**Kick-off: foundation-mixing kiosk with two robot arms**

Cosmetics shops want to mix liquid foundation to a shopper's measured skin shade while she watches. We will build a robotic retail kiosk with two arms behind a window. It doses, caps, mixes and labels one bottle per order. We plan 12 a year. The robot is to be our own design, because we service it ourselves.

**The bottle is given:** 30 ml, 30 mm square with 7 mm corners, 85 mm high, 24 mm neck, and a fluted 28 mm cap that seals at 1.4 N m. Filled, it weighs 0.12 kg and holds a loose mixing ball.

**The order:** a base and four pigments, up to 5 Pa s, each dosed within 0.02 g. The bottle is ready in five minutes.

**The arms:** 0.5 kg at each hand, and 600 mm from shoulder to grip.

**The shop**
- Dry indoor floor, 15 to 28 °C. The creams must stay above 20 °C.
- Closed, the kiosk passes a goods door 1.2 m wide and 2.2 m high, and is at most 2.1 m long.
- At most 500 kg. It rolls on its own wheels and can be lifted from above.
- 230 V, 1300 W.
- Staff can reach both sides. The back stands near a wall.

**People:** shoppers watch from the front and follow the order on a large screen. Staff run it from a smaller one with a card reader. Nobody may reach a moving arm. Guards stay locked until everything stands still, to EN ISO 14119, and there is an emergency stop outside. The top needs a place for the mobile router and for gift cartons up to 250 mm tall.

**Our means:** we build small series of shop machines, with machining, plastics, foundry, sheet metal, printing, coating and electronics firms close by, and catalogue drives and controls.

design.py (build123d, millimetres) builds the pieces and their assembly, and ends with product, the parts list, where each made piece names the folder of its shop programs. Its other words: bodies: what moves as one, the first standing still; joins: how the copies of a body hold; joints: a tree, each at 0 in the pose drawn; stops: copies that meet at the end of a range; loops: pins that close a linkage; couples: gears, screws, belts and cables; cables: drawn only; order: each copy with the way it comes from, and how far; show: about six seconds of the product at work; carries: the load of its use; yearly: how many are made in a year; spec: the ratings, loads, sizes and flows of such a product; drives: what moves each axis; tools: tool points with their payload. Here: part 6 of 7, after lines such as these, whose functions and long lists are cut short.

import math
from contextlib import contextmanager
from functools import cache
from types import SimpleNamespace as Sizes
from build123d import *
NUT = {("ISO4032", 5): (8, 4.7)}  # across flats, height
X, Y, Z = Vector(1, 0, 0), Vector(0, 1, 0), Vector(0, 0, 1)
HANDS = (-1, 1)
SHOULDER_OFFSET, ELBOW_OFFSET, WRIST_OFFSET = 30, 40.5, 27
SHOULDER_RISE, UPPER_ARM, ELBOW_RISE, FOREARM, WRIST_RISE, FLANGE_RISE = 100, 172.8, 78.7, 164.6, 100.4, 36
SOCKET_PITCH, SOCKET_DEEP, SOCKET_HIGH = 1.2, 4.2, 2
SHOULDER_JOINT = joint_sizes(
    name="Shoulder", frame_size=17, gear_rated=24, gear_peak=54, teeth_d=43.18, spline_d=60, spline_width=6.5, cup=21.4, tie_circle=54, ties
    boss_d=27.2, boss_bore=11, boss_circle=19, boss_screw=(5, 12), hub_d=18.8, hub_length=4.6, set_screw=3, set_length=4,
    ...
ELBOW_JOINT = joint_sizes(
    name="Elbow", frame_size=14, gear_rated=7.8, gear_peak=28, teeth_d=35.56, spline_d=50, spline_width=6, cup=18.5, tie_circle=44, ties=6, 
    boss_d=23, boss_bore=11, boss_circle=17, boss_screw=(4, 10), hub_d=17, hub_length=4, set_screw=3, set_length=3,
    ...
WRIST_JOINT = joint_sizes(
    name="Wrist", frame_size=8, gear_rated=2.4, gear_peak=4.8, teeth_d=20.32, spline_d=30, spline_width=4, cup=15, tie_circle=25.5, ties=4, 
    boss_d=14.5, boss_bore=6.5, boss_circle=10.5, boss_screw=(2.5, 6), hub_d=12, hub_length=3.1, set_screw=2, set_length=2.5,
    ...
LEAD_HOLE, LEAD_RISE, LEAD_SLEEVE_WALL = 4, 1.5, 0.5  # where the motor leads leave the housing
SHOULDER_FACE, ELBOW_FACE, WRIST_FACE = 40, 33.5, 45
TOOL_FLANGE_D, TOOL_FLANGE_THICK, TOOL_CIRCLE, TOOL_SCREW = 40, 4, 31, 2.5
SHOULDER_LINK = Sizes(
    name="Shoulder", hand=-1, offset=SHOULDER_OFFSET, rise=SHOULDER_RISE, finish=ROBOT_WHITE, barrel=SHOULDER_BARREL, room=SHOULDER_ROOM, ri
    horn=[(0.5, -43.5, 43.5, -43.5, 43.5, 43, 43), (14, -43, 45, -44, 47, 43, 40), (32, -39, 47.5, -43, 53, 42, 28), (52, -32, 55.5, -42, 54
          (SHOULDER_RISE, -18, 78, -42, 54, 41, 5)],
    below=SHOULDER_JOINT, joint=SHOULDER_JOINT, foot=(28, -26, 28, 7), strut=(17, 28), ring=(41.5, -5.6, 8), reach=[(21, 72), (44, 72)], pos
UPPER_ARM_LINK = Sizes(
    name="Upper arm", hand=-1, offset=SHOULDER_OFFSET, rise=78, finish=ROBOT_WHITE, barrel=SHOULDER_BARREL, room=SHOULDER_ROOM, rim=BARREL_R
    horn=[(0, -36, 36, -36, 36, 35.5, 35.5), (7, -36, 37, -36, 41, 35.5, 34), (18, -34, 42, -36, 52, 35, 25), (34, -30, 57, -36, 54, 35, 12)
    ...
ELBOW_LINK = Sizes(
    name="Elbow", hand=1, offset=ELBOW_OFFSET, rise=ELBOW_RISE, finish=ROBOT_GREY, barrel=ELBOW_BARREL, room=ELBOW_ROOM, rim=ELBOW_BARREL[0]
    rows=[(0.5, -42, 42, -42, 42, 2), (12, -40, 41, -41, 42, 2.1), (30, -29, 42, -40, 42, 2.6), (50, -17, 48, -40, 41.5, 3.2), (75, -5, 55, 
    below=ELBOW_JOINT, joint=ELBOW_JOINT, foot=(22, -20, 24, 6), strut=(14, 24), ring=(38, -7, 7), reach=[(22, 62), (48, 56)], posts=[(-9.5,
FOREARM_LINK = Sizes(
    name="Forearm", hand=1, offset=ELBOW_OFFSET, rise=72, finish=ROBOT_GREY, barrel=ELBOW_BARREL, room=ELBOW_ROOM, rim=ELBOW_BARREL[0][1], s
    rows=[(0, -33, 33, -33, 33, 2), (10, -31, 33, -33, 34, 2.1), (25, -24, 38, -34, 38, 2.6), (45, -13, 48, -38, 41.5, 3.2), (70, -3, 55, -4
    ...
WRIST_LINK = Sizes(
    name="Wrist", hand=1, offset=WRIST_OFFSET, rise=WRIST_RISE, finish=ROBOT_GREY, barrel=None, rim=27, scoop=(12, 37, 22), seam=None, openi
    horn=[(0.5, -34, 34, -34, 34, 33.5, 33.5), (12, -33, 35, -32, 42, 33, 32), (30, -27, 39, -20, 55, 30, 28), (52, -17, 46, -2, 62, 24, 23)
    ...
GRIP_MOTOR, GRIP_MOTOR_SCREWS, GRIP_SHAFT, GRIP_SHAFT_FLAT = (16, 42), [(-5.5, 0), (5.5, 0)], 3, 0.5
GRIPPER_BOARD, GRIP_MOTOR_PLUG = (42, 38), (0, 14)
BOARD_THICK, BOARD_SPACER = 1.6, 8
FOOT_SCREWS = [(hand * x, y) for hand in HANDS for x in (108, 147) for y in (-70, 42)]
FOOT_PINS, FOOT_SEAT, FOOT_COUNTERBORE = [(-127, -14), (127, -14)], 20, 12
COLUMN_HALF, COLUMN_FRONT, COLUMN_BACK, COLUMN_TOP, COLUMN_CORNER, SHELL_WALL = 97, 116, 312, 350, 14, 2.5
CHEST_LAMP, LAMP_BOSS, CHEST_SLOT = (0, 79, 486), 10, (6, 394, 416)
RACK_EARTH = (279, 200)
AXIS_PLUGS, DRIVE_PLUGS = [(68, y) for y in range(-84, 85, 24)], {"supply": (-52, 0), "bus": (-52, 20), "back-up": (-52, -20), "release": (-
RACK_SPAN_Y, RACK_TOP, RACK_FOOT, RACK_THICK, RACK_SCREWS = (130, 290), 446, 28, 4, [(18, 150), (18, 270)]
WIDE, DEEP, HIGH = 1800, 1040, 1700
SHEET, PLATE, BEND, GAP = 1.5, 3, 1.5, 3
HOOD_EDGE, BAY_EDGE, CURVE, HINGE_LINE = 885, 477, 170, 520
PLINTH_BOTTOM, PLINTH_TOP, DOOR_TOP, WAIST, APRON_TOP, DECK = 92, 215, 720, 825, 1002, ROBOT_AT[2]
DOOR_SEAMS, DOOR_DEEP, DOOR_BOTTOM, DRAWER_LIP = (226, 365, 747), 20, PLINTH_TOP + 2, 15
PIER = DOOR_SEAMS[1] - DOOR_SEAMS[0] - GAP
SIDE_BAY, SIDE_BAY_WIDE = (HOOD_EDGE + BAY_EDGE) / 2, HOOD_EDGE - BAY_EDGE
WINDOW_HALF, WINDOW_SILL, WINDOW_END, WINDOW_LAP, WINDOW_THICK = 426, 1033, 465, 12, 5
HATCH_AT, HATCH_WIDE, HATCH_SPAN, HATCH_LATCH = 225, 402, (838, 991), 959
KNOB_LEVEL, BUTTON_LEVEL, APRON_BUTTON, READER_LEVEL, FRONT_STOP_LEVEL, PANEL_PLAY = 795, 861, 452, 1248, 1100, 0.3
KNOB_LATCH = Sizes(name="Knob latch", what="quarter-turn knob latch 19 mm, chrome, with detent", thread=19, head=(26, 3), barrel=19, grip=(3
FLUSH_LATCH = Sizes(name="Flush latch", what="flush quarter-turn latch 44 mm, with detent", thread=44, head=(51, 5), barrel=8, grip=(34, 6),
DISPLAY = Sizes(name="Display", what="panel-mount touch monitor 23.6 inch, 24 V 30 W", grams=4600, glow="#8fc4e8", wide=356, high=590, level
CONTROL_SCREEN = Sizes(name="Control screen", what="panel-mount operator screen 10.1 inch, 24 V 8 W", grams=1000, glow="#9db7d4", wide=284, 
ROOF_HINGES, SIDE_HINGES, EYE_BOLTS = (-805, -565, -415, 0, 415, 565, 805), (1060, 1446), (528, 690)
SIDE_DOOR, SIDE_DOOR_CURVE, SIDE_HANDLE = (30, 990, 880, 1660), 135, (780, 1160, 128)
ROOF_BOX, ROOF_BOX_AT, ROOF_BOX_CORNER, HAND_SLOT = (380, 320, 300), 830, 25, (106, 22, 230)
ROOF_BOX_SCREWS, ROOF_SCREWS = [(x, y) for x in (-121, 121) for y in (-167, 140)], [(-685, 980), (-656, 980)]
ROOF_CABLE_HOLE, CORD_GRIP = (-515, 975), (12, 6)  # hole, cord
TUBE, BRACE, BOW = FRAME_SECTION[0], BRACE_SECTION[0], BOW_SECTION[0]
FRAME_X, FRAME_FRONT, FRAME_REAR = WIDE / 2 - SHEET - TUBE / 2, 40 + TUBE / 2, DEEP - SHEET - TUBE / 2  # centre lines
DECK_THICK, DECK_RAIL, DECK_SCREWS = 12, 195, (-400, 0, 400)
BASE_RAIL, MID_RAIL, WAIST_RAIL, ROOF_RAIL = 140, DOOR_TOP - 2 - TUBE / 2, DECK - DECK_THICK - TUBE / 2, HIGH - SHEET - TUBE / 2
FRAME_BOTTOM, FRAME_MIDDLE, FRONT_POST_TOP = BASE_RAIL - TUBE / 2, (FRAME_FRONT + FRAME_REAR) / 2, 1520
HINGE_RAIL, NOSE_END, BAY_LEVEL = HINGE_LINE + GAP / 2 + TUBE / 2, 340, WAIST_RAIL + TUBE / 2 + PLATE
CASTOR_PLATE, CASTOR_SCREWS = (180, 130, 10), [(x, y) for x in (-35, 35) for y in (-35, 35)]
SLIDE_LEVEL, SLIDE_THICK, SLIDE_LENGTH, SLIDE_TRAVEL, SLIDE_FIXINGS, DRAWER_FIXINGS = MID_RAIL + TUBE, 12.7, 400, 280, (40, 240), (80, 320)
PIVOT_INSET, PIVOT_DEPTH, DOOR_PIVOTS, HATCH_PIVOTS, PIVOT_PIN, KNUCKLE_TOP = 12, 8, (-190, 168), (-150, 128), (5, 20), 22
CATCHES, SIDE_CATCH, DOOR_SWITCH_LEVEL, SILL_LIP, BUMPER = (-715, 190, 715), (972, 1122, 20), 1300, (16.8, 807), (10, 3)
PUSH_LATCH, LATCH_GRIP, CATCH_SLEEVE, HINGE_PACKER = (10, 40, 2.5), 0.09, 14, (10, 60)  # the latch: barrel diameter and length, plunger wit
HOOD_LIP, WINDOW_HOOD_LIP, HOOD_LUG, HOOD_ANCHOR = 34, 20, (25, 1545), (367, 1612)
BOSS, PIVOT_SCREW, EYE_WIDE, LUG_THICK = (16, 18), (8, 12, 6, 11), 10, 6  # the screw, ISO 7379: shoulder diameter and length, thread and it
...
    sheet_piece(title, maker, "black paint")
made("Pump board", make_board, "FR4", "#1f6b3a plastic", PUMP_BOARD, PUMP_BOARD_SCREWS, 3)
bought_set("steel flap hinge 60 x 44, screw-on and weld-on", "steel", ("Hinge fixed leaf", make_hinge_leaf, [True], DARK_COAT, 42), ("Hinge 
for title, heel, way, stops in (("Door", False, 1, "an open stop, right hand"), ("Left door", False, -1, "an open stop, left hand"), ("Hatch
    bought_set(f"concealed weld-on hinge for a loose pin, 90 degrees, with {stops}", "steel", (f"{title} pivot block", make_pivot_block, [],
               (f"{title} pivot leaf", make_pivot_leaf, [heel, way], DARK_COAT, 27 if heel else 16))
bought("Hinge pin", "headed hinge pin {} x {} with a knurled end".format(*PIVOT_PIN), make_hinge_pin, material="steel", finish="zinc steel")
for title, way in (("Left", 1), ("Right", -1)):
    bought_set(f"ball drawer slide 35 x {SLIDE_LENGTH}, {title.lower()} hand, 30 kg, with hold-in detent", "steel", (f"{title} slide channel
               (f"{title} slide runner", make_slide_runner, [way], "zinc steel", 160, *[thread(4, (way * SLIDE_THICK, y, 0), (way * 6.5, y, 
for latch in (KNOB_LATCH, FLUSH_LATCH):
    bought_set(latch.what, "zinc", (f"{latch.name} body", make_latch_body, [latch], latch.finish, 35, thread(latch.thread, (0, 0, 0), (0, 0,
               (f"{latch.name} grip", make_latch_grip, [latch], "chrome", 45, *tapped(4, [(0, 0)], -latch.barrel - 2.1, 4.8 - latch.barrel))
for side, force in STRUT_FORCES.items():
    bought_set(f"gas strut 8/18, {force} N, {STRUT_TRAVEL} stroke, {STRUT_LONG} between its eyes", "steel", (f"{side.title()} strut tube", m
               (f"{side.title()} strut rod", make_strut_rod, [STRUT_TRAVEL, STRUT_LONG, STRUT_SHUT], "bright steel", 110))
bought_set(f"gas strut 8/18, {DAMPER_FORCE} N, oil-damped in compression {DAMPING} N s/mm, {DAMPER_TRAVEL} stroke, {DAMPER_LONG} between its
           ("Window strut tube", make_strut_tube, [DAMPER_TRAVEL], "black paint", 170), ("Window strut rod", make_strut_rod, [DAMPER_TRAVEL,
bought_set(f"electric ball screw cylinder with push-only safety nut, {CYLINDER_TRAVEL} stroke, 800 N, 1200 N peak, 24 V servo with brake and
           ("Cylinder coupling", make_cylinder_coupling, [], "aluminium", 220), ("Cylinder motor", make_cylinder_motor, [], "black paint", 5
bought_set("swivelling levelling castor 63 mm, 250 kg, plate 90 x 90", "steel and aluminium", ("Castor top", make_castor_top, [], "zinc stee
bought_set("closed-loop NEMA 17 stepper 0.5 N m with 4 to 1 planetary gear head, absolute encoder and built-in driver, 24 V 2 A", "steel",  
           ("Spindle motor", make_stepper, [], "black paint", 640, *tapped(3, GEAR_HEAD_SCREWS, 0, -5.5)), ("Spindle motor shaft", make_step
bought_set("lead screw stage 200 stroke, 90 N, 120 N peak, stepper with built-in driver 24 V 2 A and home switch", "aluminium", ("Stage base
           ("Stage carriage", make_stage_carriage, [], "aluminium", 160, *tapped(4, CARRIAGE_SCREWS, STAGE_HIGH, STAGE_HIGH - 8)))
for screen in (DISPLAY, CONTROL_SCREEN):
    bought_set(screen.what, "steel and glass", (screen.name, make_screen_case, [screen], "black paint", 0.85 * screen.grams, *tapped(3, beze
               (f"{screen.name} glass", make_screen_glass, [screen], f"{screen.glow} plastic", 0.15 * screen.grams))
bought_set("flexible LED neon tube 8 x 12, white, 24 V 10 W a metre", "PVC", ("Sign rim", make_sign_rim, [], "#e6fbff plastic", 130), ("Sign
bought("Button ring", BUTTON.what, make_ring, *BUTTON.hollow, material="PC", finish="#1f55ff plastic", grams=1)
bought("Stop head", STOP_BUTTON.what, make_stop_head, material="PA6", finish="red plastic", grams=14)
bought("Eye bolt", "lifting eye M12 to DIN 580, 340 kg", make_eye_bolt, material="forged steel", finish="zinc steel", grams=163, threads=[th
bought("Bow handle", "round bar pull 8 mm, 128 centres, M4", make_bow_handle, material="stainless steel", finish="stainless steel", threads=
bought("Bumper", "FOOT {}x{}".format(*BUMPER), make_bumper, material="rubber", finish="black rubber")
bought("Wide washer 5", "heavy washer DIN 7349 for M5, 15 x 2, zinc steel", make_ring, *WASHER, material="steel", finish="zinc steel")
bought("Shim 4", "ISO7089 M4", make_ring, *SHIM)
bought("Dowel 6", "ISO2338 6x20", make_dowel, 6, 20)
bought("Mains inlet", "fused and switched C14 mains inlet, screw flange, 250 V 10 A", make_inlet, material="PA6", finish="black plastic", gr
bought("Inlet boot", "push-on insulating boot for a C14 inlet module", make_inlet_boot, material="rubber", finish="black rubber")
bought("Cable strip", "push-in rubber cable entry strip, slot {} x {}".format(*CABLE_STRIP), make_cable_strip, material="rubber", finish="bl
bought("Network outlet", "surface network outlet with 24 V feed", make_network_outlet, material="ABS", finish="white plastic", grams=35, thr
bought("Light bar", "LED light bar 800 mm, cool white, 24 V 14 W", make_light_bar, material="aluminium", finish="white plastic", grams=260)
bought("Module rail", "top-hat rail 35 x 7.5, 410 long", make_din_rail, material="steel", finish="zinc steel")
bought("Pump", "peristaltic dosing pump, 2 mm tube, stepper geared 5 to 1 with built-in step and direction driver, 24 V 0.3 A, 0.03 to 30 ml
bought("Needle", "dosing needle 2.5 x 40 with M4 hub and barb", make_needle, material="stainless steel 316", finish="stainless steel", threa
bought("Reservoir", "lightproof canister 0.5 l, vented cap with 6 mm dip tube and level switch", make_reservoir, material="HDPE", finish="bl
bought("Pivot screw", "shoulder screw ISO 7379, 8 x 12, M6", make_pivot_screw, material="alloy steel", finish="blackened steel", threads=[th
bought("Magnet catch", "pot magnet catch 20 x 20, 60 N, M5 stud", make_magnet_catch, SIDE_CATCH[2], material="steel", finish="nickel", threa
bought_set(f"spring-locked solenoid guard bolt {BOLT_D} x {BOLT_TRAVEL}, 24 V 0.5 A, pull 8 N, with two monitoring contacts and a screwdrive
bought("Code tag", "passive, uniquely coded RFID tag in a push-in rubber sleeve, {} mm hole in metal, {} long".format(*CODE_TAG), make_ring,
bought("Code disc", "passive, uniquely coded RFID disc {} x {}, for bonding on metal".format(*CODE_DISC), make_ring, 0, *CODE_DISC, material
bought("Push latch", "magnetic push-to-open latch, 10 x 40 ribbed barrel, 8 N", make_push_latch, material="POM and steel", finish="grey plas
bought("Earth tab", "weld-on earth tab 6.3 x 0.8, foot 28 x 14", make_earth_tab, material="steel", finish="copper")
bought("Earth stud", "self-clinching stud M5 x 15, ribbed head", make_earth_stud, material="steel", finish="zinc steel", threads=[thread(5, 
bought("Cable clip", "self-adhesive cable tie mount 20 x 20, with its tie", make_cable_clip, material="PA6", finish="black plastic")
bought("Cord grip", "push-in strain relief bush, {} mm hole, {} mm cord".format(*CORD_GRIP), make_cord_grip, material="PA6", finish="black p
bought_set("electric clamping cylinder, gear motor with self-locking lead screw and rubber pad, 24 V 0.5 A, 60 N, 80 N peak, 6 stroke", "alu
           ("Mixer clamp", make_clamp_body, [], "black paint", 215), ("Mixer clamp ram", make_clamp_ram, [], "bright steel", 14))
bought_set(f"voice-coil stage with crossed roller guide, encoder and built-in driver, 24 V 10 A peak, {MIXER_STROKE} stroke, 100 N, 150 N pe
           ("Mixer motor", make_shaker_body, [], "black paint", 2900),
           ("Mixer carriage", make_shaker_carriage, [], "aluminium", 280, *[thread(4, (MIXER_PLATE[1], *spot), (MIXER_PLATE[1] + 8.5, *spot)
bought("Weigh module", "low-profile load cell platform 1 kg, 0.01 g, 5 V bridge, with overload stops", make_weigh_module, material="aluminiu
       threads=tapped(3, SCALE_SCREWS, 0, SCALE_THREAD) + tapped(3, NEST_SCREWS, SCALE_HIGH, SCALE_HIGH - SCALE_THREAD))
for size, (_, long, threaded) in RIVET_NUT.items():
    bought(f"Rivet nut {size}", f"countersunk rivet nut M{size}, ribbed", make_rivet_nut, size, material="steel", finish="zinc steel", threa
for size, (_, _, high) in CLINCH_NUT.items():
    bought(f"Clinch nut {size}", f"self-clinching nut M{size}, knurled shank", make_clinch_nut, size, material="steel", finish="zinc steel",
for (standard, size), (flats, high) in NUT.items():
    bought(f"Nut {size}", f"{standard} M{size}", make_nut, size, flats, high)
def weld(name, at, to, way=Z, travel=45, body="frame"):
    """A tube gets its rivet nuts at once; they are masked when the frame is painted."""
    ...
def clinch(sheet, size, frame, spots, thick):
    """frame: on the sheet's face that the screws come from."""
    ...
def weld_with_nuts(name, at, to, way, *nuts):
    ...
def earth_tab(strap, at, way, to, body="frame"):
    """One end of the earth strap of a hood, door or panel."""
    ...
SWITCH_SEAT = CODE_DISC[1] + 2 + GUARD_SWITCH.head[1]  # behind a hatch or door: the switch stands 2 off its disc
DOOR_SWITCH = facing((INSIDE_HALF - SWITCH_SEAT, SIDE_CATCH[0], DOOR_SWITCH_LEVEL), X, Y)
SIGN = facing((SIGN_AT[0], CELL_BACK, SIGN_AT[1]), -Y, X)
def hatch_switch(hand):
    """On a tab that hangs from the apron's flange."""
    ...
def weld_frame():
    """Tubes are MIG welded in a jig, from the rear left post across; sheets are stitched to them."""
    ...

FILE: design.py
def weld_skin(f):
    f.sides, f.backs, rail = {}, {}, []
    for hand in HANDS:
        wall = weld("Slotted cell wall" if hand > 0 else "Plain cell wall", (hand * (CELL_HALF + SHEET / 2), 0, 0), [f.bay[hand], f.waist_rail, f.nose[hand]], -X * hand)
        weld("Lock bracket", window_lock_frame(hand) * Pos(LOCK_SCREWS[0][0], 0, 0), [f.waist_rail, wall])
        back = (0, CELL_BACK + SHEET / 2, 0), [f.deck_rails[hand], f.rear_rails[ROOF_RAIL]], -Y
        f.backs[hand] = weld_with_nuts("Sign cell back", *back, 3, SIGN, SIGN_SCREWS, SHEET) if hand > 0 else weld("Fan cell back", *back)
        frame = [f.front[hand], f.rear[hand], f.waist[hand][1], f.roof[hand][1], *f.packers[hand], *rail]
        f.sides[hand] = weld("Stop side panel" if hand > 0 else "Side panel", (hand * (WIDE - SHEET) / 2, 0, 0), frame, X * hand)
        rail = rail or [weld("Cable rail", (0, *CABLE_RAIL), f.sides[hand], X, 2 * INSIDE_HALF)]
        weld("Side rim", (hand * (INSIDE_HALF + HOOD_EDGE) / 2, 0, 0), f.sides[hand], -X * hand, 20)
    f.lid = weld_with_nuts("Roof", (0, 0, HIGH), [f.hinge_rail, f.rear_rails[ROOF_RAIL], *f.sides.values()], Z, 3, Pos(0, ROOF_BOX_AT, HIGH), ROOF_BOX_SCREWS, SHEET)
    f.sill = weld("Sill", (0, 0, 0), f.waist_rail, -Y)
    f.apron = weld("Apron", (0, 0, 0), f.waist_rail, -Y)
    for hand in HANDS:
        weld("Switch tab", facing(hatch_switch(hand).position + Y * PLATE / 2, X, Y), f.apron, -Z, 20)
    plinth = weld("Plinth", (0, 0, 0), list(f.front.values()) + list(f.posts.values()), -Y)
    for hand in HANDS:
        for x in (DOOR_SEAMS[0], DOOR_SEAMS[2]):
            weld("Pier", (hand * (x + (GAP + PIER) / 2), 0, PLINTH_TOP), [plinth, f.door_rail], -Y)
    for name, x in HOOD_STRAPS.items():
        earth_tab(name, (x, HINGE_RAIL, ROOF_RAIL - HALF_TUBE), -Z, f.hinge_rail)
    for side, hand in SIDES.items():
        earth_tab(f"{side} side door", (hand * (FRAME_X - HALF_TUBE), FRAME_FRONT, DOOR_STRAP), -X * hand, f.front[hand])
    for name, (_, x, way) in CUPBOARDS.items():
        earth_tab(name, (x + way * HALF_TUBE, FRAME_FRONT, CUPBOARD_STRAP), X * way, f.posts[x])
    for name, level in REAR_PANELS.items():
        earth_tab(name, (REAR_STRAP, FRAME_REAR, level + HALF_TUBE), Z, f.rear_rails[level])


def hang_on_pivots(name, piece, frame, levels, support, catch=None, way=1, fittings=None, **more):
    """A door that opens square on two concealed hinges, its knuckles standing on their blocks. It shuts on its catch, or else on the hinges' heels."""
    kind, upright, frame = "Hatch" if not catch else "Door" if way > 0 else "Left door", frame, frame * Rot(0, 90 - 90 * way, 0)
    with group(name, -Y, 60):
        door = fit(piece, frame, name)
        for level in levels:
            pair = [put(f"{kind} pivot block", upright * Pos(0, 0, level)), put(f"{kind} pivot leaf", upright * Pos(0, 0, level), name)]
            step(pair, Y, 20)
            fit("Hinge pin", upright * Pos(0, 0, level + KNUCKLE_TOP + 0.2), "frame", heading(upright, Z), PIVOT_PIN[1] + 1, press=pair[0])
            JOINS.extend([[pair[0], support, "weld"], [pair[1], door, "weld"]])
        if catch:
            earth_tab(name, ((frame * Pos(90, 0, 0)).position.X, SHEET, CUPBOARD_STRAP), Y, door, name)
        else:
            fittings(door)
    joint(name, "hinge", "frame", name, frame, -Z, range=[0, 90], holds_by="hand", **more)  # shut, the magnet of its catch or its latch holds it
    STOPS.extend([{"joint": name, "at": 0, "between": [door, catch] if catch else pair}, {"joint": name, "at": 90, "between": pair}])


def flap_hinge(frame, body, door):
    pair = [put("Hinge fixed leaf", frame), put("Hinge moving leaf", frame, body)]
    step(pair, heading(frame, Z), 10)
    JOINS.append([pair[1], door, "weld"])
    return pair


def hang_doors(f):
    """Weld-on hinges are set before painting."""
    level = DOOR_BOTTOM + DOOR_HIGH / 2
    for (name, (piece, x, way)), at, sleeve in zip(CUPBOARDS.items(), CATCHES, f.sleeves):
        catch = fit("Push latch", facing((at, SHEET + PUSH_LATCH[2], MID_RAIL), -Y), "frame", -Y, 45, press=sleeve)
        hang_on_pivots(name, f"{piece} cupboard door", Pos(x, PIVOT_DEPTH, level), DOOR_PIVOTS, f.posts[x], catch, way)


def hang_hatches(f):
    """Each shuts on a coded switch, and a bolt on the deck locks it."""
    for side, hand in SIDES.items():
        name, at, switch = f"{side} hatch", (hand * HATCH_AT, 0, HATCH_LATCH), hatch_switch(hand)

        def fittings(hatch):
            weld("Hatch keeper", facing((hand * HATCH_LOCK[0], HATCH_LOCK[1], DECK + BOLT_LEVEL), X, Y), hatch, Y, body=name)
            fit("Code disc", switch * Pos(0, 0, SWITCH_SEAT - CODE_DISC[1]), name, Y, 10, glue=hatch)

        fit_fitting(GUARD_SWITCH, switch, PLATE)
        hang_on_pivots(name, "Hatch", facing((hand * HATCH_AT, PIVOT_DEPTH, HATCH_PIVOT), -X, Z), HATCH_PIVOTS, f.waist_rail, fittings=fittings, after={f"{name} lock": BOLT_TRAVEL, f"{name} latch": 90})
        fit_latch(FLUSH_LATCH, f"{name} latch", at, name, then=(Y * 50,))
        fit_cam(FLUSH_LATCH, f"{name} latch", at, (Y * 60,))
        fit_lock(f"{name} lock", hatch_lock_frame(hand), Y * 40, screw=8)

def hang_side_door(f, side, hand):
    """A closed frame of tubes keeps the sheet from twisting: with the bolt shot, 100 N at the top rear corner open it about 7 mm."""
    name, out, (y0, y1, z0, z1), x = f"{side} side door", X * hand, DOOR_FRAME, hand * (INSIDE_HALF - BRACE / 2)
    catch = fit("Magnet catch", facing((hand * (INSIDE_HALF - SIDE_CATCH[2]), *SIDE_CATCH[:2]), out), "frame", out, 10)
    with group(name, out, 60):
        door = fit("Side door", Pos(hand * (WIDE - SHEET) / 2, 0, 0), name)
        stiles = [weld("Door stile", (x, y, (z0 + z1) / 2), door, -out, body=name) for y in (y0 + BRACE / 2, y1 - BRACE / 2)]
        for z in (z0 + BRACE / 2, z1 - BRACE / 2):
            weld("Door stiffener", (x, (y0 + y1) / 2, z), [door, *stiles], -out, body=name)
        earth_tab(name, (hand * (INSIDE_HALF - BRACE), y0 + BRACE / 2, DOOR_STRAP), -out, stiles[0], name)
        weld("Door keeper", facing((hand * DOOR_LOCK[0], DOOR_LOCK[1], BAY_LEVEL + BOLT_LEVEL), Y, -out), stiles[1], -out, body=name)
        if hand > 0:
            fit("Code disc", DOOR_SWITCH * Pos(0, 0, SWITCH_SEAT - CODE_DISC[1]), name, -out, 10, glue=door)
        for z in SIDE_HINGES:
            frame = facing((hand * (WIDE / 2 + HINGE.rise), SIDE_DOOR[0], z), out, Z * hand)
            pair = flap_hinge(frame, name, door)
            JOINS.append([pair[0], f.sides[hand], "weld"])
        handle = facing((hand * WIDE / 2, *SIDE_HANDLE[:2]), out, Y * hand)
        fit("Bow handle", handle, name, out, 10)
        screws(4, 10, handle * FLIP, [(0, way * SIDE_HANDLE[2] / 2) for way in HANDS], SHEET, name, "button")
    fit_lock(f"{name} lock", lock_frames(hand)[1], -out * 150, Y * 250)
    joint(name, "hinge", "frame", name, frame, -X, range=[0, 180], after={f"{name} lock": BOLT_TRAVEL}, holds_by="hand")  # shut, magnet and lock hold it
    STOPS.extend([{"joint": name, "at": 0, "between": [door, catch]}, {"joint": name, "at": 180, "between": pair}])


# ---------------------------------------------------------------- cabinet: fitting out

def fit_latch(latch, name, at, on, then=()):
    frame = facing(at, -Y, X)
    pair = [put(f"{latch.name} body", frame, on), put(f"{latch.name} grip", frame, name)]
    step(pair, -Y, 25)
    panel_nut(latch.thread, frame, SHEET, on, latch.barrel + 5, then)
    joint(name, "hinge", on, name, frame, range=[0, 90], holds_by=pair)
    STOPS.extend({"joint": name, "at": angle, "between": pair} for angle in (0, 90))


def fit_cam(latch, name, at, way):
    frame = facing(at, -Y, X)
    fit(f"{latch.name} cam", frame, name, way)
    screws(4, 6, frame * FLIP, [(0, 0)], latch.barrel + 2.2, name, "button", then=(Y * 50,))


def fit_bush(diameter, long, frame, into):
    name = f"Cable bush {diameter}x{long:g}"
    bought(name, f"push-in rubber cable bush, {diameter} mm hole, {long:g} long", make_cable_bush, diameter, long, material="rubber", finish="black rubber")
    fit(name, frame, "frame", heading(frame, Z), long + 2, press=into)


def fit_lock(name, frame, *way, screw=5):
    """It goes in after its hood, door or hatch. way: its further way out. screw: the length of its screws."""
    pair = [put("Lock body", frame), put("Lock bolt", frame, name)]
    step(pair, (Vector(heading(frame, -X)) * 15, Z * 90, *way))
    screws(LUG_SCREW, screw, frame, LOCK_SCREWS, LOCK_LUG, then=(Z * 90, *way))
    joint(name, "slide", "frame", name, frame * Pos(0, 0, BOLT_LEVEL), -X, range=[0, BOLT_TRAVEL])
    STOPS.extend({"joint": name, "at": end, "between": pair} for end in (0, BOLT_TRAVEL))
    DRIVES.append({"joint": name, "by": pair, "rated": 8, "peak": 12, "speed": 200})


def fit_small_parts(f):
    for frame in f.castors.values():
        name = f"castor {len(PLACES.get('Castor top', [])) + 1}"
        step([put("Castor top", frame), put("Castor body", frame * Rot(0, 0, 0 if frame.position.X > 0 else 180), name)], -Z, 20)
        screws(8, 12, frame * FLIP, CASTOR_SCREWS, 4)
        joint(name, "hinge", "frame", name, frame)
    for hand, turn in ((-1, 60), (1, 0)):
        fit("Eye bolt", Pos(hand * EYE_BOLTS[0], EYE_BOLTS[1], HIGH) * Rot(0, 0, turn), "frame", Z, 25)
        fit_bush(CABLE_HOLE, 5, Pos(hand * BAY_HOLE[0], BAY_HOLE[1], BAY_LEVEL), f.floors[hand])
    for spot, diameter in ((SIGN_HOLE, SIGN_HOLE_D), (WALL_HOLE, SMALL_HOLE)):
        fit_bush(diameter, 3, facing((CELL_HALF, *spot), -X), "Slotted cell wall-1")
    fit("Wall strap", Pos(CELL_HALF + SHEET, 0, 0), "frame", X, 10)
    screws(3, 5, facing((CELL_HALF, 0, 0), -X, -Y), [(-y, z) for y, z in WALL_SCREWS], kind="button")
    fit_bush(SMALL_HOLE, 3, facing((CELL_FAN_HOLE[0], CELL_BACK, CELL_FAN_HOLE[1]), -Y), f.backs[-1])
    fit_fan(120, facing((CELL_FAN[0], CELL_BACK + SHEET, CELL_FAN[1]), Y, X), SHEET)
    fit("Cord grip", Pos(*ROOF_CABLE_HOLE, HIGH), "frame", Z, 12, press=f.lid)  # its ribs catch under the sheet
    for side, hand in SIDES.items():
        fit("Cable clip", Pos(HOOD_LEADS[side], EYE_BOLTS[1], HIGH - SHEET - LIFTING_BAR) * FLIP, "frame", -Z, 100, glue=f.bars[hand])
    fit_stop("stop button", facing((WIDE / 2, *STOP_AT), X, Y), "frame", (-X * 100, -Y * 200))
    fit_fitting(GUARD_SWITCH, DOOR_SWITCH, PLATE, then=(-Y * 100,))
    fit_fitting(GUARD_SWITCH, Pos(*BAY_SWITCH_AT, SILL_TOP), SHEET)
    fit_button(APRON_BUTTON, "frame", then=(Z * 25 - X * 60, Y * 40))
    fit_fitting(GUARD_SWITCH, Pos(*HOOD_SWITCH_AT, APRON_TOP - GAP / 2), SHEET, then=(Y * 14, X * 60, Y * 40))
    fit("Network outlet", Pos(*OUTLET_AT, HIGH - SHEET), "frame", -Z, 60)
    screws(4, 8, Location(), ROOF_SCREWS, HIGH, kind="button")
    with group("roof box", Z, 20):
        floor = fit("Roof box floor", Pos(0, ROOF_BOX_AT, HIGH))
        box = weld("Roof box", (0, ROOF_BOX_AT, HIGH + SHEET), floor)
        fit_bush(SMALL_HOLE, 3, facing((-ROOF_BOX[0] / 2, ROOF_BOX_AT + 110, HIGH + SHEET + 20), -X), box)
        bought(ROUTER.name, ROUTER.what, make_lugged_unit, ROUTER, material="ABS", finish=ROUTER.finish, grams=ROUTER.grams)
        fit(ROUTER.name, Pos(0, ROOF_BOX_AT + 90, HIGH + SHEET), "frame", Z, 20, rests=floor)
    screws(3, 5, Pos(0, ROOF_BOX_AT, 0), ROOF_BOX_SCREWS, HIGH + SHEET, kind="button")


def fit_stop(name, frame, body, then=()):
    pair = fit_fitting(STOP_BUTTON, frame, SHEET, body, ("Stop head", name), then)
    joint(name, "slide", body, name, frame, -Z, range=[0, STOP_TRAVEL], holds_by=pair)
    STOPS.append({"joint": name, "at": STOP_TRAVEL, "between": pair})


def fit_button(x, body, then=()):
    frame, (_, _, deep) = facing((x, 0, BUTTON_LEVEL), -Y, X), BUTTON.hollow
    fit_fitting(BUTTON, frame, SHEET, body, then=then)
    fit("Button ring", frame * Pos(0, 0, BUTTON.head[1] - deep), body, -Y, 5)


ELECTRICS = facing((0, ELECTRIC_Y, CUPBOARD_FLOOR), -Y, X)
EARTH_EYES = [Pos(*EARTH_STUD, CUPBOARD_FLOOR + k * (TERMINAL_THICK + NUT["ISO4032", 5][1])) * Rot(0, 0, turn) for k, turn in enumerate((90, -90))]  # the inlet's lies lowest, under a nut of its own


def fit_electrics():
    with group("electrics", (Z * 14.5, Y * 680), 0):
        plate = fit("Electrical plate", Pos(ELECTRICS.position))
        for spot in (SIGNAL_STRIP, PUMP_STRIP):
            fit("Cable strip", ELECTRICS * Pos(*spot), "frame", -Y, 8, press=plate)
        for spot in MAINS_HOLES.values():
            fit_bush(SMALL_HOLE, 5, ELECTRICS * Pos(*spot), plate)
        rails = []
        for level in DIN_RAILS:
            rails.append(fit("Module rail", ELECTRICS * Pos(0, level, 0), "frame", -Y, 10))
            screws(4, 6, ELECTRICS, [(x, level) for x in DIN_SCREWS], 1, kind="button")
        for name, what, rail, places, size, grams in DIN_MODULES:
            bought(name, what, make_din_module, size, material="PA6", finish="yellow plastic" if "Safety" in name else "#c9ccce plastic", grams=grams)
            for x in places:
                fit(name, ELECTRICS * Pos(x, DIN_RAILS[rail], 0), "frame", -Y, 15, snap=rails[rail])
        fit_board("Pump board", ELECTRICS * Pos(*PUMP_BOARD_AT, 0), PUMP_BOARD_SCREWS)
        fit("Switchgear cover", ELECTRICS, "frame", -Y, SWITCH_COVER[2])
        screws(4, 6, ELECTRICS, SWITCH_COVER_SCREWS, SHEET, kind="button")
    screws(5, 20, Location(), [(hand * DECK_RAIL, FRAME_MIDDLE) for hand in HANDS], CUPBOARD_FLOOR + ELECTRIC_PLATE[2], kind="button")
    for frame in EARTH_EYES:
        fit_ring_terminal(5, frame)
        fit("Nut 5", frame * Pos(0, 0, TERMINAL_THICK), "frame", Z, 60)
    fit("Cable clip", Pos(*INLET_CLIP, CUPBOARD_FLOOR), "frame", Z, 20, glue="Cupboard floor-1")
    fit("Mains duct", Pos(0, 0, CUPBOARD_FLOOR), "frame", Y, 540)
    screws(4, 8, Pos(0, 0, CUPBOARD_FLOOR), DUCT_SCREWS, SHEET, kind="button")
    for each in BAY_UNITS[-1] + BAY_UNITS[1]:
        if each is not PRINTER:
            fit_unit(each, Pos(*each.at, BAY_LEVEL))


def fit_nest(frame, body):
    fit("Nest", frame, body, Z, 10)
    screws(3, 10, frame, NEST_SCREWS, NEST_SCREW_SEAT, body)


def fit_dosing(f):
    stage, nest = Pos(STAGE_SPAN[0], SHUTTLE_Y, BAY_LEVEL), Pos(SHUTTLE_AT, SHUTTLE_Y, BAY_LEVEL + STAGE_HIGH)
    pair = [put("Stage base", stage), put("Stage carriage", Pos(SHUTTLE_AT + CARRIER_REACH, SHUTTLE_Y, BAY_LEVEL), "shuttle")]
    step(pair, Z, 40)
    screws(LUG_SCREW, 6, stage, STAGE_SCREWS, LUG_HIGH, then=(Z * 60,))
    with group("shuttle", Z, 10):
        carrier = fit("Carrier", nest, "shuttle")
        fit("Weigh module", nest * Pos(0, 0, PLATE), "shuttle", Z, 10)
        screws(3, 6, nest * FLIP, SCALE_SCREWS, 0, "shuttle", "button")
        fit_nest(nest * Pos(0, 0, PLATE + SCALE_HIGH), "shuttle")
    screws(4, 10, nest, moved(CARRIAGE_SCREWS, (CARRIER_REACH, 0)), PLATE, "shuttle")
    fit("Drip tray", nest * Pos(0, 0, PLATE), "shuttle", Z, 25, rests=carrier)
    joint("shuttle", "slide", "frame", "shuttle", nest, X, range=[x - SHUTTLE_AT for x in SHUTTLE_RANGE])
    DRIVES.append({"joint": "shuttle", "by": pair, "rated": 90, "peak": 120, "speed": 80})
    with group("pump stand", Z, 70):
        stand = fit("Pump stand")
        face, arm = facing((0, STAND_Y, 0), -Y, X), Pos(SHUTTLE_RANGE[1], SHUTTLE_Y, NEEDLE_LEVEL)
        step([put("Pump", face * Pos(x, PUMP_LEVEL, 0)) for x in PUMP_XS], -Y, PUMP_MOTOR[1] + 2)
        screws(LUG_SCREW, 6, face, [spot for x in PUMP_XS for spot in moved(PUMP_SCREWS, (x, PUMP_LEVEL))], LUG_HIGH)
        fit("Needle arm", arm, "frame", -Y, 10)
        screws(LUG_SCREW, 8, face, moved(NEEDLE_ARM_SCREWS, (SHUTTLE_RANGE[1], NEEDLE_LEVEL)), NEEDLE_ARM_THICK)
        step([put("Needle", arm * Pos(*spot, NEEDLE_ARM_THICK)) for spot in NEEDLE_SPOTS], Z, 45)
        fit_fitting(BOTTLE_SENSOR, face * Pos(SHUTTLE_RANGE[1], BOTTLE_SENSOR_LEVEL), PLATE)
        for x in PUMP_XS:
            fit_bush(SMALL_HOLE, 3, face * Pos(x + 8, HOSE_LEVEL), stand)
    screws(4, 8, Location(), STAND_SCREWS, BAY_LEVEL + PLATE, then=(Z * 60,))
    for x in PUMP_XS:
        fit("Reservoir", Pos(x, RESERVOIR_Y, BAY_LEVEL), "frame", Z, 90, rests=f.floors[1])


def fit_mixer():
    """Shakes the capped bottle along its axis, 20 mm at 15 Hz: its 9 g throw the ball and the air space through the cream from end to end.

    The 1.35 kg that move take 133 N at the peak and 86 N rms. Nothing is sprung: the stage is bolted to the deck, and the shelf rings above 150 Hz.
    The clamp's 60 N hold the bottle with 40 N of friction, against its 11 N of inertia.
    """
    foot = Pos(*MIXER_AT, DECK)
    seat, face = foot * Pos(0, 0, MIXER_LEVEL + PLATE), foot * facing((MIXER_PLATE[1], 0, 0), -X, -Y)
    clamp = seat * Pos(*MIXER_CLAMP) * MIXER_TURN
    with group("mixer", Z, 15):
        stage = [put("Mixer motor", foot), put("Mixer carriage", foot, "mixer")]
        step(stage)
        fit("Mixer plate", foot, "mixer", -X, 10)
        screws(4, 10, face, [(-y, z) for y, z in MIXER_SCREWS], PLATE, "mixer")
        fit_nest(seat * MIXER_TURN, "mixer")
        pair = [put("Mixer clamp", clamp, "mixer"), put("Mixer clamp ram", clamp, "mixer clamp")]
        step(pair, Z, 15)
        screws(LUG_SCREW, 6, clamp, PUMP_SCREWS, LUG_HIGH, "mixer")
    screws(4, 14, foot, MIXER_FEET, MIXER_FOOT)
    joint("mixer", "slide", "frame", "mixer", foot * Pos(MIXER_MOTOR[0], MIXER_MIDDLE, MIXER_CARRIAGE[1]), Z, range=[0, MIXER_STROKE])
    joint("mixer clamp", "slide", "mixer", "mixer clamp", clamp * Pos(0, 0, CLAMP_LEVEL), X, range=[0, CLAMP_TRAVEL])
    STOPS.extend({"joint": "mixer", "at": end, "between": stage} for end in (0, MIXER_STROKE))
    DRIVES.extend([{"joint": "mixer", "by": stage, "rated": 100, "peak": 150, "speed": 1000}, {"joint": "mixer clamp", "by": pair, "rated": 60, "peak": 80, "speed": 20}])


def screw_to_frame(length, frame, spots):
    step([put("Wide washer 5", frame * Pos(*spot)) for spot in spots], heading(frame, Z), 10)
    screws(5, length, frame, spots, WASHER[2], kind="button")


def fit_cell(f):
    deck = fit("Deck", Pos(0, 0, DECK), "frame", (Z * 160, -Y * 1000))
    screw_to_frame(25, Pos(0, 0, DECK), deck_spots())
    hang_hatches(f)
    for x, y in FOOT_PINS:
        fit("Dowel 6", ROBOT * Pos(x, y, -10), "frame", Z, 15, press=deck)
    for spot in DECK_HOLES:
        fit_bush(CABLE_HOLE, 5, Pos(*spot, DECK), deck)
    fit_bush(SMALL_HOLE, 3, Pos(*MIXER_HOLE, DECK), deck)
    pillars(3, 5.5, SIGN_STANDOFF, 4, SIGN, SIGN_SCREWS)
    with group("sign", -Y, 20):
        back = fit("Sign back", SIGN * Pos(0, 0, SIGN_STANDOFF))
        for name in ("Sign rim", "Sign scroll"):
            fit(name, SIGN * Pos(0, 0, SIGN_STANDOFF + WINDOW_THICK), "frame", -Y, 15, glue=back)
    screws(3, 10, SIGN, SIGN_SCREWS, SIGN_STANDOFF + WINDOW_THICK, kind="button")
    light = Pos(0, HINGE_RAIL, ROOF_RAIL - HALF_TUBE) * FLIP
    fit("Light bar", light, "frame", -Z, 10)
    screws(4, 12, light, [(x, 0) for x in LIGHT_SCREWS], LUG_HIGH)
    with group("robot", (Z * 150, -Y * 900), 0):
        fit_robot()
    screws(5, 30, ROBOT, FOOT_SCREWS, FOOT_SEAT, then=(Z * 125,))
    fit_mixer()
    with group("ledge", Z, 160):
        ledge, mount = fit("Ledge"), Pos(*SPINDLE_AT, SPINDLE_MOUNT)
        clinch(ledge, 3, Pos(*NEST_AT, LEDGE_TOP), NEST_SCREWS, LEDGE_SHEET)
        weld("Spindle bracket", mount, ledge, -Z)
        motor = [put("Spindle motor", mount * Pos(0, 0, -LEDGE_SHEET)), put("Spindle motor shaft", mount * Pos(0, 0, -LEDGE_SHEET), "spindle")]
        step(motor, -Z, 30)
        screws(3, 6, mount, GEAR_HEAD_SCREWS)
        hub_seat = Pos(*SPINDLE_AT, HUB_BOTTOM)
        with group("spindle", Z, 30):
            hub = fit("Spindle hub", hub_seat, "spindle")
            fit("Spindle disc", Pos(*SPINDLE_AT, SPINDLE_DISC[1]), "spindle", -Z, 30)
            screws(3, 16, Pos(*SPINDLE_AT, SPINDLE_DISC[1]) * FLIP, SPINDLE_DISC_SCREWS, 0, "spindle")
            fit("Dowel 3", hub_seat * Pos(*HUB_PIN, HUB_LONG - 4.5), "spindle", Z, 10, press=hub)
            fit("Spindle cup", hub_seat * Pos(0, 0, HUB_LONG), "spindle", Z, 10)
            screws(4, 14, hub_seat, [(0, 0)], HUB_LONG + CUP_SCREW_SEAT, "spindle", then=(Z * 15,))
        screws(4, 6, hub_seat * facing((0, 0, HUB_SET), X), [(0, 0)], SPINDLE_FLAT + 6, "spindle", "set", then=(X * 40, -Z * 170))
        fit_nest(Pos(*NEST_AT, LEDGE_TOP), "frame")
    screws(4, 10, Location(), LEDGE_SCREWS, DECK + LEDGE_SHEET)
    joint("spindle", "hinge", "frame", "spindle", mount)
    DRIVES.append({"joint": "spindle", "by": motor, "rated": 1.45, "peak": 1.8, "speed": 450})  # the driver stops at 1.4 N m, which seals a 24 mm cap


def fit_drawer(name, size, x, bearers):
    """bearers: the middles of the tubes to its left and right."""
    pairs = []
    for title, way, bearer in zip(("Left", "Right"), (1, -1), bearers):
        frame = Pos(bearer + way * HALF_TUBE, SLIDE_FRONT, SLIDE_LEVEL)
        pairs.append([put(f"{title} slide channel", frame), put(f"{title} slide runner", frame, name)])
        step(pairs[-1], X * way, 20)
        screws(4, 12, frame * facing((0, 0, 0), X * way, Y), [(y, 0) for y in SLIDE_FIXINGS], 1.2, kind="button", then=(X * way * 20,))
    with group(name, (-Y * 450,), 0):
        front = fit(f"{size} drawer front", Pos(x, 0, 0), name)
        weld(f"{size} drawer box", (sum(bearers) / 2, 0, 0), front, Y, body=name)
        fit_latch(KNOB_LATCH, f"{name} latch", (x, 0, KNOB_LEVEL), name)
    fit_cam(KNOB_LATCH, f"{name} latch", (x, 0, KNOB_LEVEL), (Y * 8, -Z * 10))
    for way, bearer in zip((1, -1), bearers):  # these go in with the runners drawn out
        side, spots = facing((bearer + way * HALF_TUBE, SLIDE_FRONT, SLIDE_LEVEL), X * way, Y), [(y, 0) for y in DRAWER_FIXINGS]
        step([put("Shim 4", side * Pos(*spot, SLIDE_THICK), name) for spot in spots], Z, 70)
        screws(4, 8, side, spots, SLIDE_ROOM + SHEET, name, "button", then=(Z * 45,))
    joint(name, "slide", "frame", name, Pos(x, SLIDE_FRONT, SLIDE_LEVEL), -Y, range=[0, SLIDE_TRAVEL], after={f"{name} latch": 90}, holds_by=pairs[0])
    STOPS.extend({"joint": name, "at": end, "between": pairs[0]} for end in (0, SLIDE_TRAVEL))

def fit_hood(name, piece, x, half, bow, tie, side, fittings):
    """Skin, bows, tie, lug and hinges are welded, painted and fitted out aside, then screwed to the roof. side: of the bow that has the lug."""
    hinges = [Pos(at, HINGE_LINE, HIGH + HINGE.rise) for at in ROOF_HINGES if abs(at - x) < half]
    with group(name, (Z * 2, -Y * 60 + Z * 20), 0):
        skin = fit(piece, Pos(x, 0, 0), name)
        bows = {hand: weld(bow, (x + hand * (half - BOW / 2), 0, 0), skin, X * hand, body=name) for hand in HANDS}
        size = SHAPES[tie][1][-1][0]
        y, z = HINGE_LINE - (GAP + size) / 2, HIGH - SHEET - size / 2
        earth_tab(name, (HOOD_STRAPS[name], y, z - size / 2), -Z, weld(tie, (x, y, z), [skin, *bows.values()], Y, body=name), name)
        lug = weld("Hood lug", (x + side * (half - BOW - LUG_THICK / 2), *HOOD_LUG), bows[side], Y, body=name)
        weld("Pivot boss", facing((x + side * (half - BOW - LUG_THICK), *HOOD_LUG), -X * side), lug, Y, body=name)
        for frame in hinges:
            flap_hinge(frame, name, skin)
        fittings(skin, bows)
    for frame in hinges:
        screws(4, 16, frame, HINGE.screws, HINGE.thick - HINGE.rise, kind="button")
    return skin, hinges[0]


def pivot_screw(seat, at, way, body, then=()):
    fit("Pivot screw", facing((seat, *at), X * way), body, (X * way * 25, *then))


def strut_frame(x, lug):
    """On the anchor, y toward the hood's lug."""
    return Pos(x, *HOOD_ANCHOR) * Rot(math.degrees(math.atan2(lug[1] - HOOD_ANCHOR[1], lug[0] - HOOD_ANCHOR[0])), 0, 0)


def fit_side_hood(f, side, hand, piece, screen):
    name, x, tube, piston = f"{side} hood", hand * SIDE_BAY, f"{side} strut", f"{side} strut rod"

    def fittings(skin, bows):
        weld("Hood keeper", facing((hand * HOOD_LOCK[0], HOOD_LOCK[1], BAY_LEVEL + BOLT_LEVEL), X, Y), bows[-hand], Y, body=name)
        fit("Cable clip", Pos(HOOD_LEADS[side], HOOD_CLIP, HIGH - SHEET) * FLIP, name, -Z, 40, glue=skin)
        frame = facing((x, 0, screen.level), -Y, X)
        parts = [put(screen.name, frame, name), put(f"{screen.name} glass", frame, name)]
        step(parts, -Y, screen.deep + 5)
        JOINS.append([*parts, "glue"])
        screws(3, 5, frame * FLIP, bezel_spots(screen), SHEET, name, "button")
        fit_button(x, name)
        if screen is CONTROL_SCREEN:
            fit_fitting(READER, facing((x, 0, READER_LEVEL), -Y, X), SHEET, name)
            fit_stop("front stop button", facing((x, 0, FRONT_STOP_LEVEL), -Y, X), name)
            fit("Code tag", Pos(*BAY_SWITCH_AT, SIDE_HOOD_BOTTOM), name, -Z, 10, press=skin)

    bumpers = [fit("Bumper", Pos(x + way * 160, 27, SILL_TOP) * FLIP, "frame", Z, 5, glue=f.sill) for way in HANDS]
    skin, hinge = fit_hood(name, piece, x, (SIDE_BAY_WIDE - GAP) / 2, "Long bow", "Short tie", -hand, fittings)
    strut_x = hand * (STRUT_SEAT + PIVOT_SCREW[1] / 2)
    strut = strut_frame(strut_x, HOOD_LUG)
    pair = [put(f"{side.title()} strut tube", strut, tube), put(f"{side.title()} strut rod", strut, piston)]
    step(pair, X * hand, 15)  # it goes on at full length with the hood propped open
    pivot_screw(hand * STRUT_SEAT, HOOD_ANCHOR, hand, "frame")
    pivot_screw(hand * STRUT_SEAT, HOOD_LUG, hand, name)
    unlocked = {f"{name} lock": BOLT_TRAVEL}
    fit_lock(f"{name} lock", lock_frames(hand)[0], X * hand * 450)
    joint(name, "hinge", "frame", name, hinge, -X, range=[0, HOOD_OPEN], after=unlocked, holds_by=pair)
    joint(tube, "hinge", "frame", tube, strut, -X, after=unlocked)
    joint(piston, "slide", tube, piston, strut, Y, range=[0, round(STRUT_STROKE, 2)], after=unlocked)
    LOOPS.append({"between": [piston, name], "at": [strut_x, *HOOD_LUG], "axis": list(X)})
    STOPS.extend([{"joint": name, "at": 0, "between": [skin, bumpers[0]]}, {"joint": name, "at": HOOD_OPEN, "between": pair}])


CYLINDER_X, CYLINDER_LEAD_LEVEL = ROD_SEAT - PIVOT_SCREW[1] / 2, WALL_HOLE[1] - 2.2


def fit_window_hood(f):
    """The cylinder lifts the right bow and a damped gas strut the left one, about half of the hood's 39 to 46 N m each, so that it rises square.

    The cylinder only pushes, its nut lying loose behind the rod: the hood closes with 24 N at the edge, and can be lifted off a hand.
    It moves only while the apron's button is held: up at 0.1 m/s at the edge, and down at 0.1 m/s for the last 200 mm. Let go with the nut run back, the strut's oil holds it to 0.4 m/s and 0.3 J.
    Shut, a bolt at each lower corner locks it.
    """
    name, frame = "window hood", Pos(CYLINDER_X, 0, 0) * CYLINDER
    parts = [put(f"Cylinder {part}", frame, "cylinder") for part in ("barrel", "coupling", "motor")] + [put("Cylinder rod", frame, "cylinder rod")]
    ends = [parts[0], parts[-1]]
    step(parts, -X, 15)
    pivot_screw(ANCHOR_ENDS["Double anchor"], HOOD_ANCHOR, -1, "frame")
    for y in WALL_CLIPS:
        fit("Cable clip", facing((CELL_HALF, y, CYLINDER_LEAD_LEVEL), -X, Z), "frame", (-X * 100, -Y * DEEP), glue="Slotted cell wall-1")
    fit("Cable clip", frame * Pos(0, MOTOR_CLIP, CYLINDER_MOTOR_HALF), "cylinder", (Z * 20, -X * 100, -Y * DEEP), glue=parts[2])
    strut_x, unlocked = PIVOT_SCREW[1] / 2 - DAMPER_SEAT, {f"{side} window lock": BOLT_TRAVEL for side in SIDES}
    strut = strut_frame(strut_x, DAMPER_LUG)
    step([put("Window strut tube", strut, "window strut"), put("Window strut rod", strut, "window strut rod")], X, 15)  # it goes on at full length, and its rod is screwed on with the hood propped open
    pivot_screw(-DAMPER_SEAT, HOOD_ANCHOR, 1, "frame")
    bumpers = [fit("Bumper", Pos(hand * 300, 8, WINDOW_HOOD_BOTTOM - BUMPER[1]) * FLIP, "frame", Z, 5, glue=f.apron) for hand in HANDS]

    def glaze(skin, bows):  # on 1 mm acrylic foam tape, which lets the pane grow with heat
        outward = math.degrees(math.atan2(DAMPER_LUG[1] - HIGH + CURVE, DAMPER_LUG[0] - CURVE))
        weld("Damper lug", Pos(-DAMPER_SEAT - DAMPER_LUG_THICK / 2, *DAMPER_LUG) * Rot(outward, 0, 0), bows[-1], X, body=name)
        for hand, bow in bows.items():
            weld("Window keeper", facing((hand * WINDOW_LOCK[0], WINDOW_LOCK[1], WINDOW_LOCK_SEAT + BOLT_LEVEL), X, Y), bow, Y, body=name)
        fit("Code tag", Pos(*HOOD_SWITCH_AT, WINDOW_HOOD_BOTTOM), name, -Z, 10, press=skin)
        fit("Window", Location(), name, (Y * 3 - Z * 3, -X * 8, Y * 8 - Z * 8, -Z * 200, Y * 500), glue=skin)

    skin, hinge = fit_hood(name, "Window hood", 0, BAY_EDGE - GAP / 2, "Short bow", "Long tie", 1, glaze)
    pivot_screw(ROD_SEAT, HOOD_LUG, -1, name, (Y * 450 - Z * 450, X * 110, -Y * 300))
    pivot_screw(-DAMPER_SEAT, DAMPER_LUG, 1, name, (X * 790, Y * 375 - Z * 555, X * 150, -Y * 300))
    joint(name, "hinge", "frame", name, hinge, -X, range=[0, HOOD_OPEN], after=unlocked, holds_by=ends)
    joint("cylinder", "hinge", "frame", "cylinder", frame * Pos(CYLINDER_PIVOT), -X, after=unlocked)
    joint("cylinder rod", "slide", "cylinder", "cylinder rod", frame, -Y, range=[0, round(CYLINDER_STROKE, 2)], after=unlocked)
    joint("window strut", "hinge", "frame", "window strut", strut, -X, after=unlocked)
    joint("window strut rod", "slide", "window strut", "window strut rod", strut, Y, range=[0, round(DAMPER_STROKE, 2)], after=unlocked)
    LOOPS.extend({"between": [rod, name], "at": [x, *lug], "axis": list(X)} for rod, x, lug in (("cylinder rod", CYLINDER_X, HOOD_LUG), ("window strut rod", strut_x, DAMPER_LUG)))
    STOPS.extend([{"joint": name, "at": 0, "between": [skin, bumpers[0]]}, {"joint": name, "at": HOOD_OPEN, "between": ends}])
    DRIVES.append({"joint": "cylinder rod", "by": ends, "rated": 800, "peak": 1200, "speed": 50, "brake": True})


def close_rear():
    outside = facing((0, DEEP, 0), Y, -X)
    for name, level in REAR_PANELS.items():
        with group(name.lower(), Y, 40):
            panel = fit(name, Pos(0, DEEP, 0))
            earth_tab(name, (REAR_STRAP + 50, DEEP - SHEET, level + 160), -Y, panel)
            if level == BASE_RAIL:
                inlet = outside * Pos(-INLET_AT[0], INLET_AT[1], 0)
                clinch(panel, 3, inlet, INLET_SCREWS, SHEET)
                fit_fan(120, facing((CABINET_FAN[0], DEEP - SHEET, CABINET_FAN[1]), -Y, X), SHEET)
                fit("Inlet boot", inlet, "frame", -Y, 20, press=fit("Mains inlet", inlet, "frame", Y, 35))
                screws(3, 6, inlet, INLET_SCREWS, 3, kind="button")
    screw_to_frame(16, outside, rear_spots(BASE_RAIL, MID_RAIL, WAIST_RAIL, ROOF_RAIL))


def build_kiosk():
    f = weld_frame()
    weld_skin(f)
    hang_doors(f)
    fit_small_parts(f)
    fit_electrics()
    fit_drawer("left drawer", "Outer", -SIDE_BAY, (-OUTER_BEARER, -BAY_EDGE))
    fit_drawer("middle drawer", "Middle", 0, (-BAY_EDGE, BAY_EDGE))
    fit_drawer("right drawer", "Outer", SIDE_BAY, (BAY_EDGE, OUTER_BEARER))
    fit_dosing(f)
    fit_cell(f)
    fit_unit(PRINTER, Pos(*PRINTER.at, BAY_LEVEL) * Rot(0, 0, PRINTER.turn), (Z * 1, -X * 65, Z * 40, -X * 450))
    fit_window_hood(f)
    for side, hand, piece, screen in (("left", -1, "Display hood", DISPLAY), ("right", 1, "Control hood", CONTROL_SCREEN)):
        fit_side_hood(f, side, hand, piece, screen)
        fit_lock(f"{side} window lock", window_lock_frame(hand), Y * 60, X * hand * 450)
        hang_side_door(f, side, hand)
    close_rear()



# One lead for each axis and one for the tool. Each is a twist of single PFA cores of 30 AWG, drawn as one cable: two cores a phase at the elbow, two of 28 AWG at the shoulder
# A 30 AWG core is 0.6 across, so twists of 13, 8 and 4 are 2.55, 2 and 1.45. The 67 cores fill 45% of axis 1's tube, and the 20 cores 37% of axis 4's.
# The cores are threaded with their contacts crimped on, one behind the other; the plugs' housings are clicked on afterwards.
STRANDS, EARTH_LEAD = (2.8, 2.8, 2.55, 2.55, 2, 2, 2, 1.45), "green plastic"
LANES = [(4.8, 0), (2.03, 0), (0.36, 2.13), (0.36, -2.13), (-1.87, -1.55), (-0.56, 0), (-1.87, 1.55), (-2.7, 0)]  # the bundle is 6.9 across
WRIST_LANE = (-1.54, 0.5)  # the middle of the last three, which from the forearm on lie about the axis, 4.2 across
PHASE_LEAD = 0.8  # 26 AWG in PFA
TURN, SHOULDER_TURN = 6.5, 13  # room behind a joint unit for the harness to turn


def side_by_side(way, lane):
    """The same way, moved aside by (u, v) without twist."""
    legs = [(b - a).normalized() for (_, a), (_, b) in zip(way, way[1:])]
    aside, out = Plane((0, 0, 0), z_dir=legs[0]).from_local_coords(lane), []
    for (body, place), before, after in zip(way, legs[:1] + legs, legs + legs[-1:]):
        mitre = (before + after).normalized()
        shift = aside - before * (aside.dot(mitre) / before.dot(mitre))
        out.append((body, place + shift))
        aside = shift - after * shift.dot(after)
    return out


def over_barrel(link, y, radius, side):
    """From the neck over the back of a bending joint to its axis."""
    x, z = link.cable_hole
    down = (Vector(x, 0, z) - Vector(link.offset, 0, link.rise)).normalized()
    at = lambda r, level: Vector(link.offset, link.hand * level, link.rise) + down * r
    return [(0, 0, z), (x, link.hand * side, z), at(link.opening + 4, side), at(radius, y), at(0, y)]


def from_cheek(link):
    """From a bending joint's output down the grooves of the cheek to the foot."""
    return [(x, link.hand * y, z) for x, y, z in link.harness]

def lay_harness(side, units, frames, hand_frame, flange, bodies):
    hand, (shoulder_link, upper_arm, elbow, forearm, wrist) = 1 if side == "left" else -1, frames
    length = lambda s: s.face - s.back

    def through(unit):
        return corners(unit.case, unit.fixed, (0, 0, unit.s.back + 2)) + corners(unit.output, unit.turning, (0, 0, unit.s.face - 1))

    back = WRIST_FACE - length(WRIST_JOINT) - TURN
    roll_back = FLANGE_RISE - TOOL_FLANGE_THICK - length(WRIST_JOINT) - TURN
    before = [corners("frame", ROBOT, (hand * 52, 126, 356)) + corners("frame", units[0].fixed, (0, 0, SHOULDER_JOINT.back - 45), (0, 0, SHOULDER_JOINT.back - 18)),
              corners(bodies[0], shoulder_link, *over_barrel(SHOULDER_LINK, length(SHOULDER_JOINT) - SHOULDER_FACE + SHOULDER_TURN, 21, 37)),
              corners(bodies[1], upper_arm, *from_cheek(UPPER_ARM_LINK)),
              corners(bodies[2], elbow, *over_barrel(ELBOW_LINK, length(ELBOW_JOINT) - ELBOW_FACE + TURN + 1, 21, 31)),
              corners(bodies[3], forearm, *from_cheek(FOREARM_LINK), (0, 0, -14)),
              corners(bodies[4], wrist, *from_cheek(WRIST_LINK)[::-1]),
              corners(bodies[5], hand_frame, (0, back, 0), (-20, back, -14), (-WRIST_OFFSET, -15, roll_back + 1), (-WRIST_OFFSET, 0, roll_back))]
    trunk, ends = [], []
    for way, unit in zip(before, units):
        ends.append(len(trunk) + len(way))
        trunk += way + through(unit)[::-1 if unit is units[5] else 1]
    for k, (diameter, lane) in enumerate(zip(STRANDS, LANES)):
        _, y, level = plug = drive_plug(hand, AXIS_PLUGS[k])
        laid = side_by_side(trunk, lane)
        if k > 4:
            laid[ends[4] - 1:] = side_by_side(trunk, tuple(a - b for a, b in zip(lane, WRIST_LANE)))[ends[4] - 1:]
        way = corners("frame", ROBOT, plug, (hand * 52, y, level), (hand * 52, 126, min(level + 6, 338)))
        if k == len(units):
            way += laid + corners(bodies[-1], flange, (0, 0, GRIPPER_BOARD_LEVEL))
        else:
            unit, s = units[k], units[k].s
            upto = {0: ends[0] - 1, 2: ends[2], 4: ends[4], 5: ends[5] + 3}.get(k, ends[k] - 1)
            socket, r = s.socket_middle, s.motor_d / 2 + 2
            turn_in = {2: [(0, 0, s.back - 13), (4, 0, s.back - 3.4)], 4: [(socket, 0, s.back - 12)], 0: [(socket, 0, s.back - 22)]}.get(k, [])
            way += laid[:upto] + corners(unit.case, unit.fixed, *turn_in, (socket, 0, s.back - SOCKET_HIGH - diameter / 2 * (k not in (0, 4))))
            for y, colour in zip((-PHASE_LEAD, 0, PHASE_LEAD), ("red", "black", "white")):  # the three phases, from the socket to the winding
                level = s.stator_back + LEAD_RISE
                cable(PHASE_LEAD, corners(unit.case, unit.fixed, (s.socket[1], y, s.back - 1), (r, y, s.back - 1), (r, y, level), (s.winding_r, y, level)), f"{colour} plastic")
        cable(diameter, way, "orange plastic" if k < len(units) else "grey plastic")
    y, level = GRIP_MOTOR_PLUG[1], GUIDE_LEVEL - GRIP_MOTOR[1] + 4
    for x, colour in zip((-1.5, 0, 1.5), ("red", "black", "grey")):  # the finger motor's two leads, and the twist of four to its encoder
        cable(1.2, corners(bodies[-1], flange, (x, y, GRIPPER_BOARD_LEVEL + BOARD_THICK), (x, y, level), (x, GRIP_MOTOR[0] / 2 - 0.6, level)), f"{colour} plastic")


def wire_torso():
    def inside(diameter, *places):
        cable(diameter, corners("frame", ROBOT, *places))

    sockets = COLUMN_BACK - TORSO_SOCKET.deep
    inside(4, (35, sockets, 160), (35, 280, 160), (16, 282, 175), (16, 267.5, 175))  # switched mains to the drive supply
    lug = (RACK_THICK / 2 + 2.4, RACK_EARTH[0], RACK_EARTH[1] - TERMINAL_REACH)
    cable(3, corners("frame", ROBOT, (31, sockets, 155), (31, 284, 152), (*lug[:2], 152), lug), EARTH_LEAD)
    inside(3, (38, sockets, 164), (38, 293, 164), (20, 298, 300), (-16, 298, 325), (-16, 275, 350), (-16, 258.5, 350))  # unswitched mains to the logic supply
    inside(4, (-35, sockets, 160), (-35, 285, 160), (-22, 283, 180), (-22, 270, 180))  # network and safety inputs
    def to_board(diameter, hand, plug, *way):
        over = drive_plug(hand, DRIVE_PLUGS[plug], 20)
        inside(diameter, *way, (over[0], *way[-1][1:]), over, drive_plug(hand, DRIVE_PLUGS[plug]))

    to_board(6, 1, "supply", (42, 220, 260))  # 45 V, 1.5 mm2
    to_board(6, -1, "supply", (16, 152.5, 315), (16, 119, 315), (-34, 119, 315), (-34, 200, 315))
    to_board(3, -1, "bus", (-22, 270, 275), (-22, 288, 275), (-48, 288, 240))  # drive bus
    to_board(3, 1, "bus", (-22, 150, 280), (-22, 122, 280), (46, 122, 280), (46, 200, 280))
    to_board(3, 1, "back-up", (28, 226, 405), (46, 226, 405), (46, 226, 320))  # encoder back-up
    to_board(3, -1, "back-up", (14, 265, 405), (14, 305, 415), (-40, 305, 415), (-42, 270, 410), (-42, 240, 340))
    for hand in HANDS:  # 24 V by a brake button to its arm's board
        end, bend = (tuple((brake_button_seat(hand) * Pos(0, 0, -BRAKE_BUTTON.deep - more)).position) for more in (0, 8))
        inside(2.5, (-16, 161.5, 398 + 2 * hand), (-16, 118, 398 + 2 * hand), (hand * 92, 118, 398 + 2 * hand), bend, end)
        to_board(2.5, hand, "release", end, bend, (hand * 92, 108, 388), (hand * 57, 112, 388), (hand * 57, 250, 388), (hand * 52, 262, 350))
    inside(3, (-16, 240, 328.5), (-16, 240, 303))  # 24 V
    for z in (384, 386):  # the fan's two leads
        inside(1.2, (-16, 258.5, z), (-16, 280, z), (-27, 280, z - 5), (-27, 291.5, z - 5))
    inside(2, (-16, 161.5, 415), (-16, CHEST_LAMP[1], 415), (*CHEST_LAMP[:2], 435), (*CHEST_LAMP[:2], CHEST_LAMP[2] - CHEST_LIGHT.deep))


def on_plate(x, level, above):
    return tuple((ELECTRICS * Pos(x, level, above)).position)


def terminal(name, x, side, copy=0, above=20):
    """A place on a rail module's top (1) or underside (-1), in the electrical plate's frame."""
    _, _, rail, places, size, _ = next(module for module in DIN_MODULES if module[0] == name)
    return places[copy] + x, DIN_RAILS[rail] + side * size[1] / 2, above
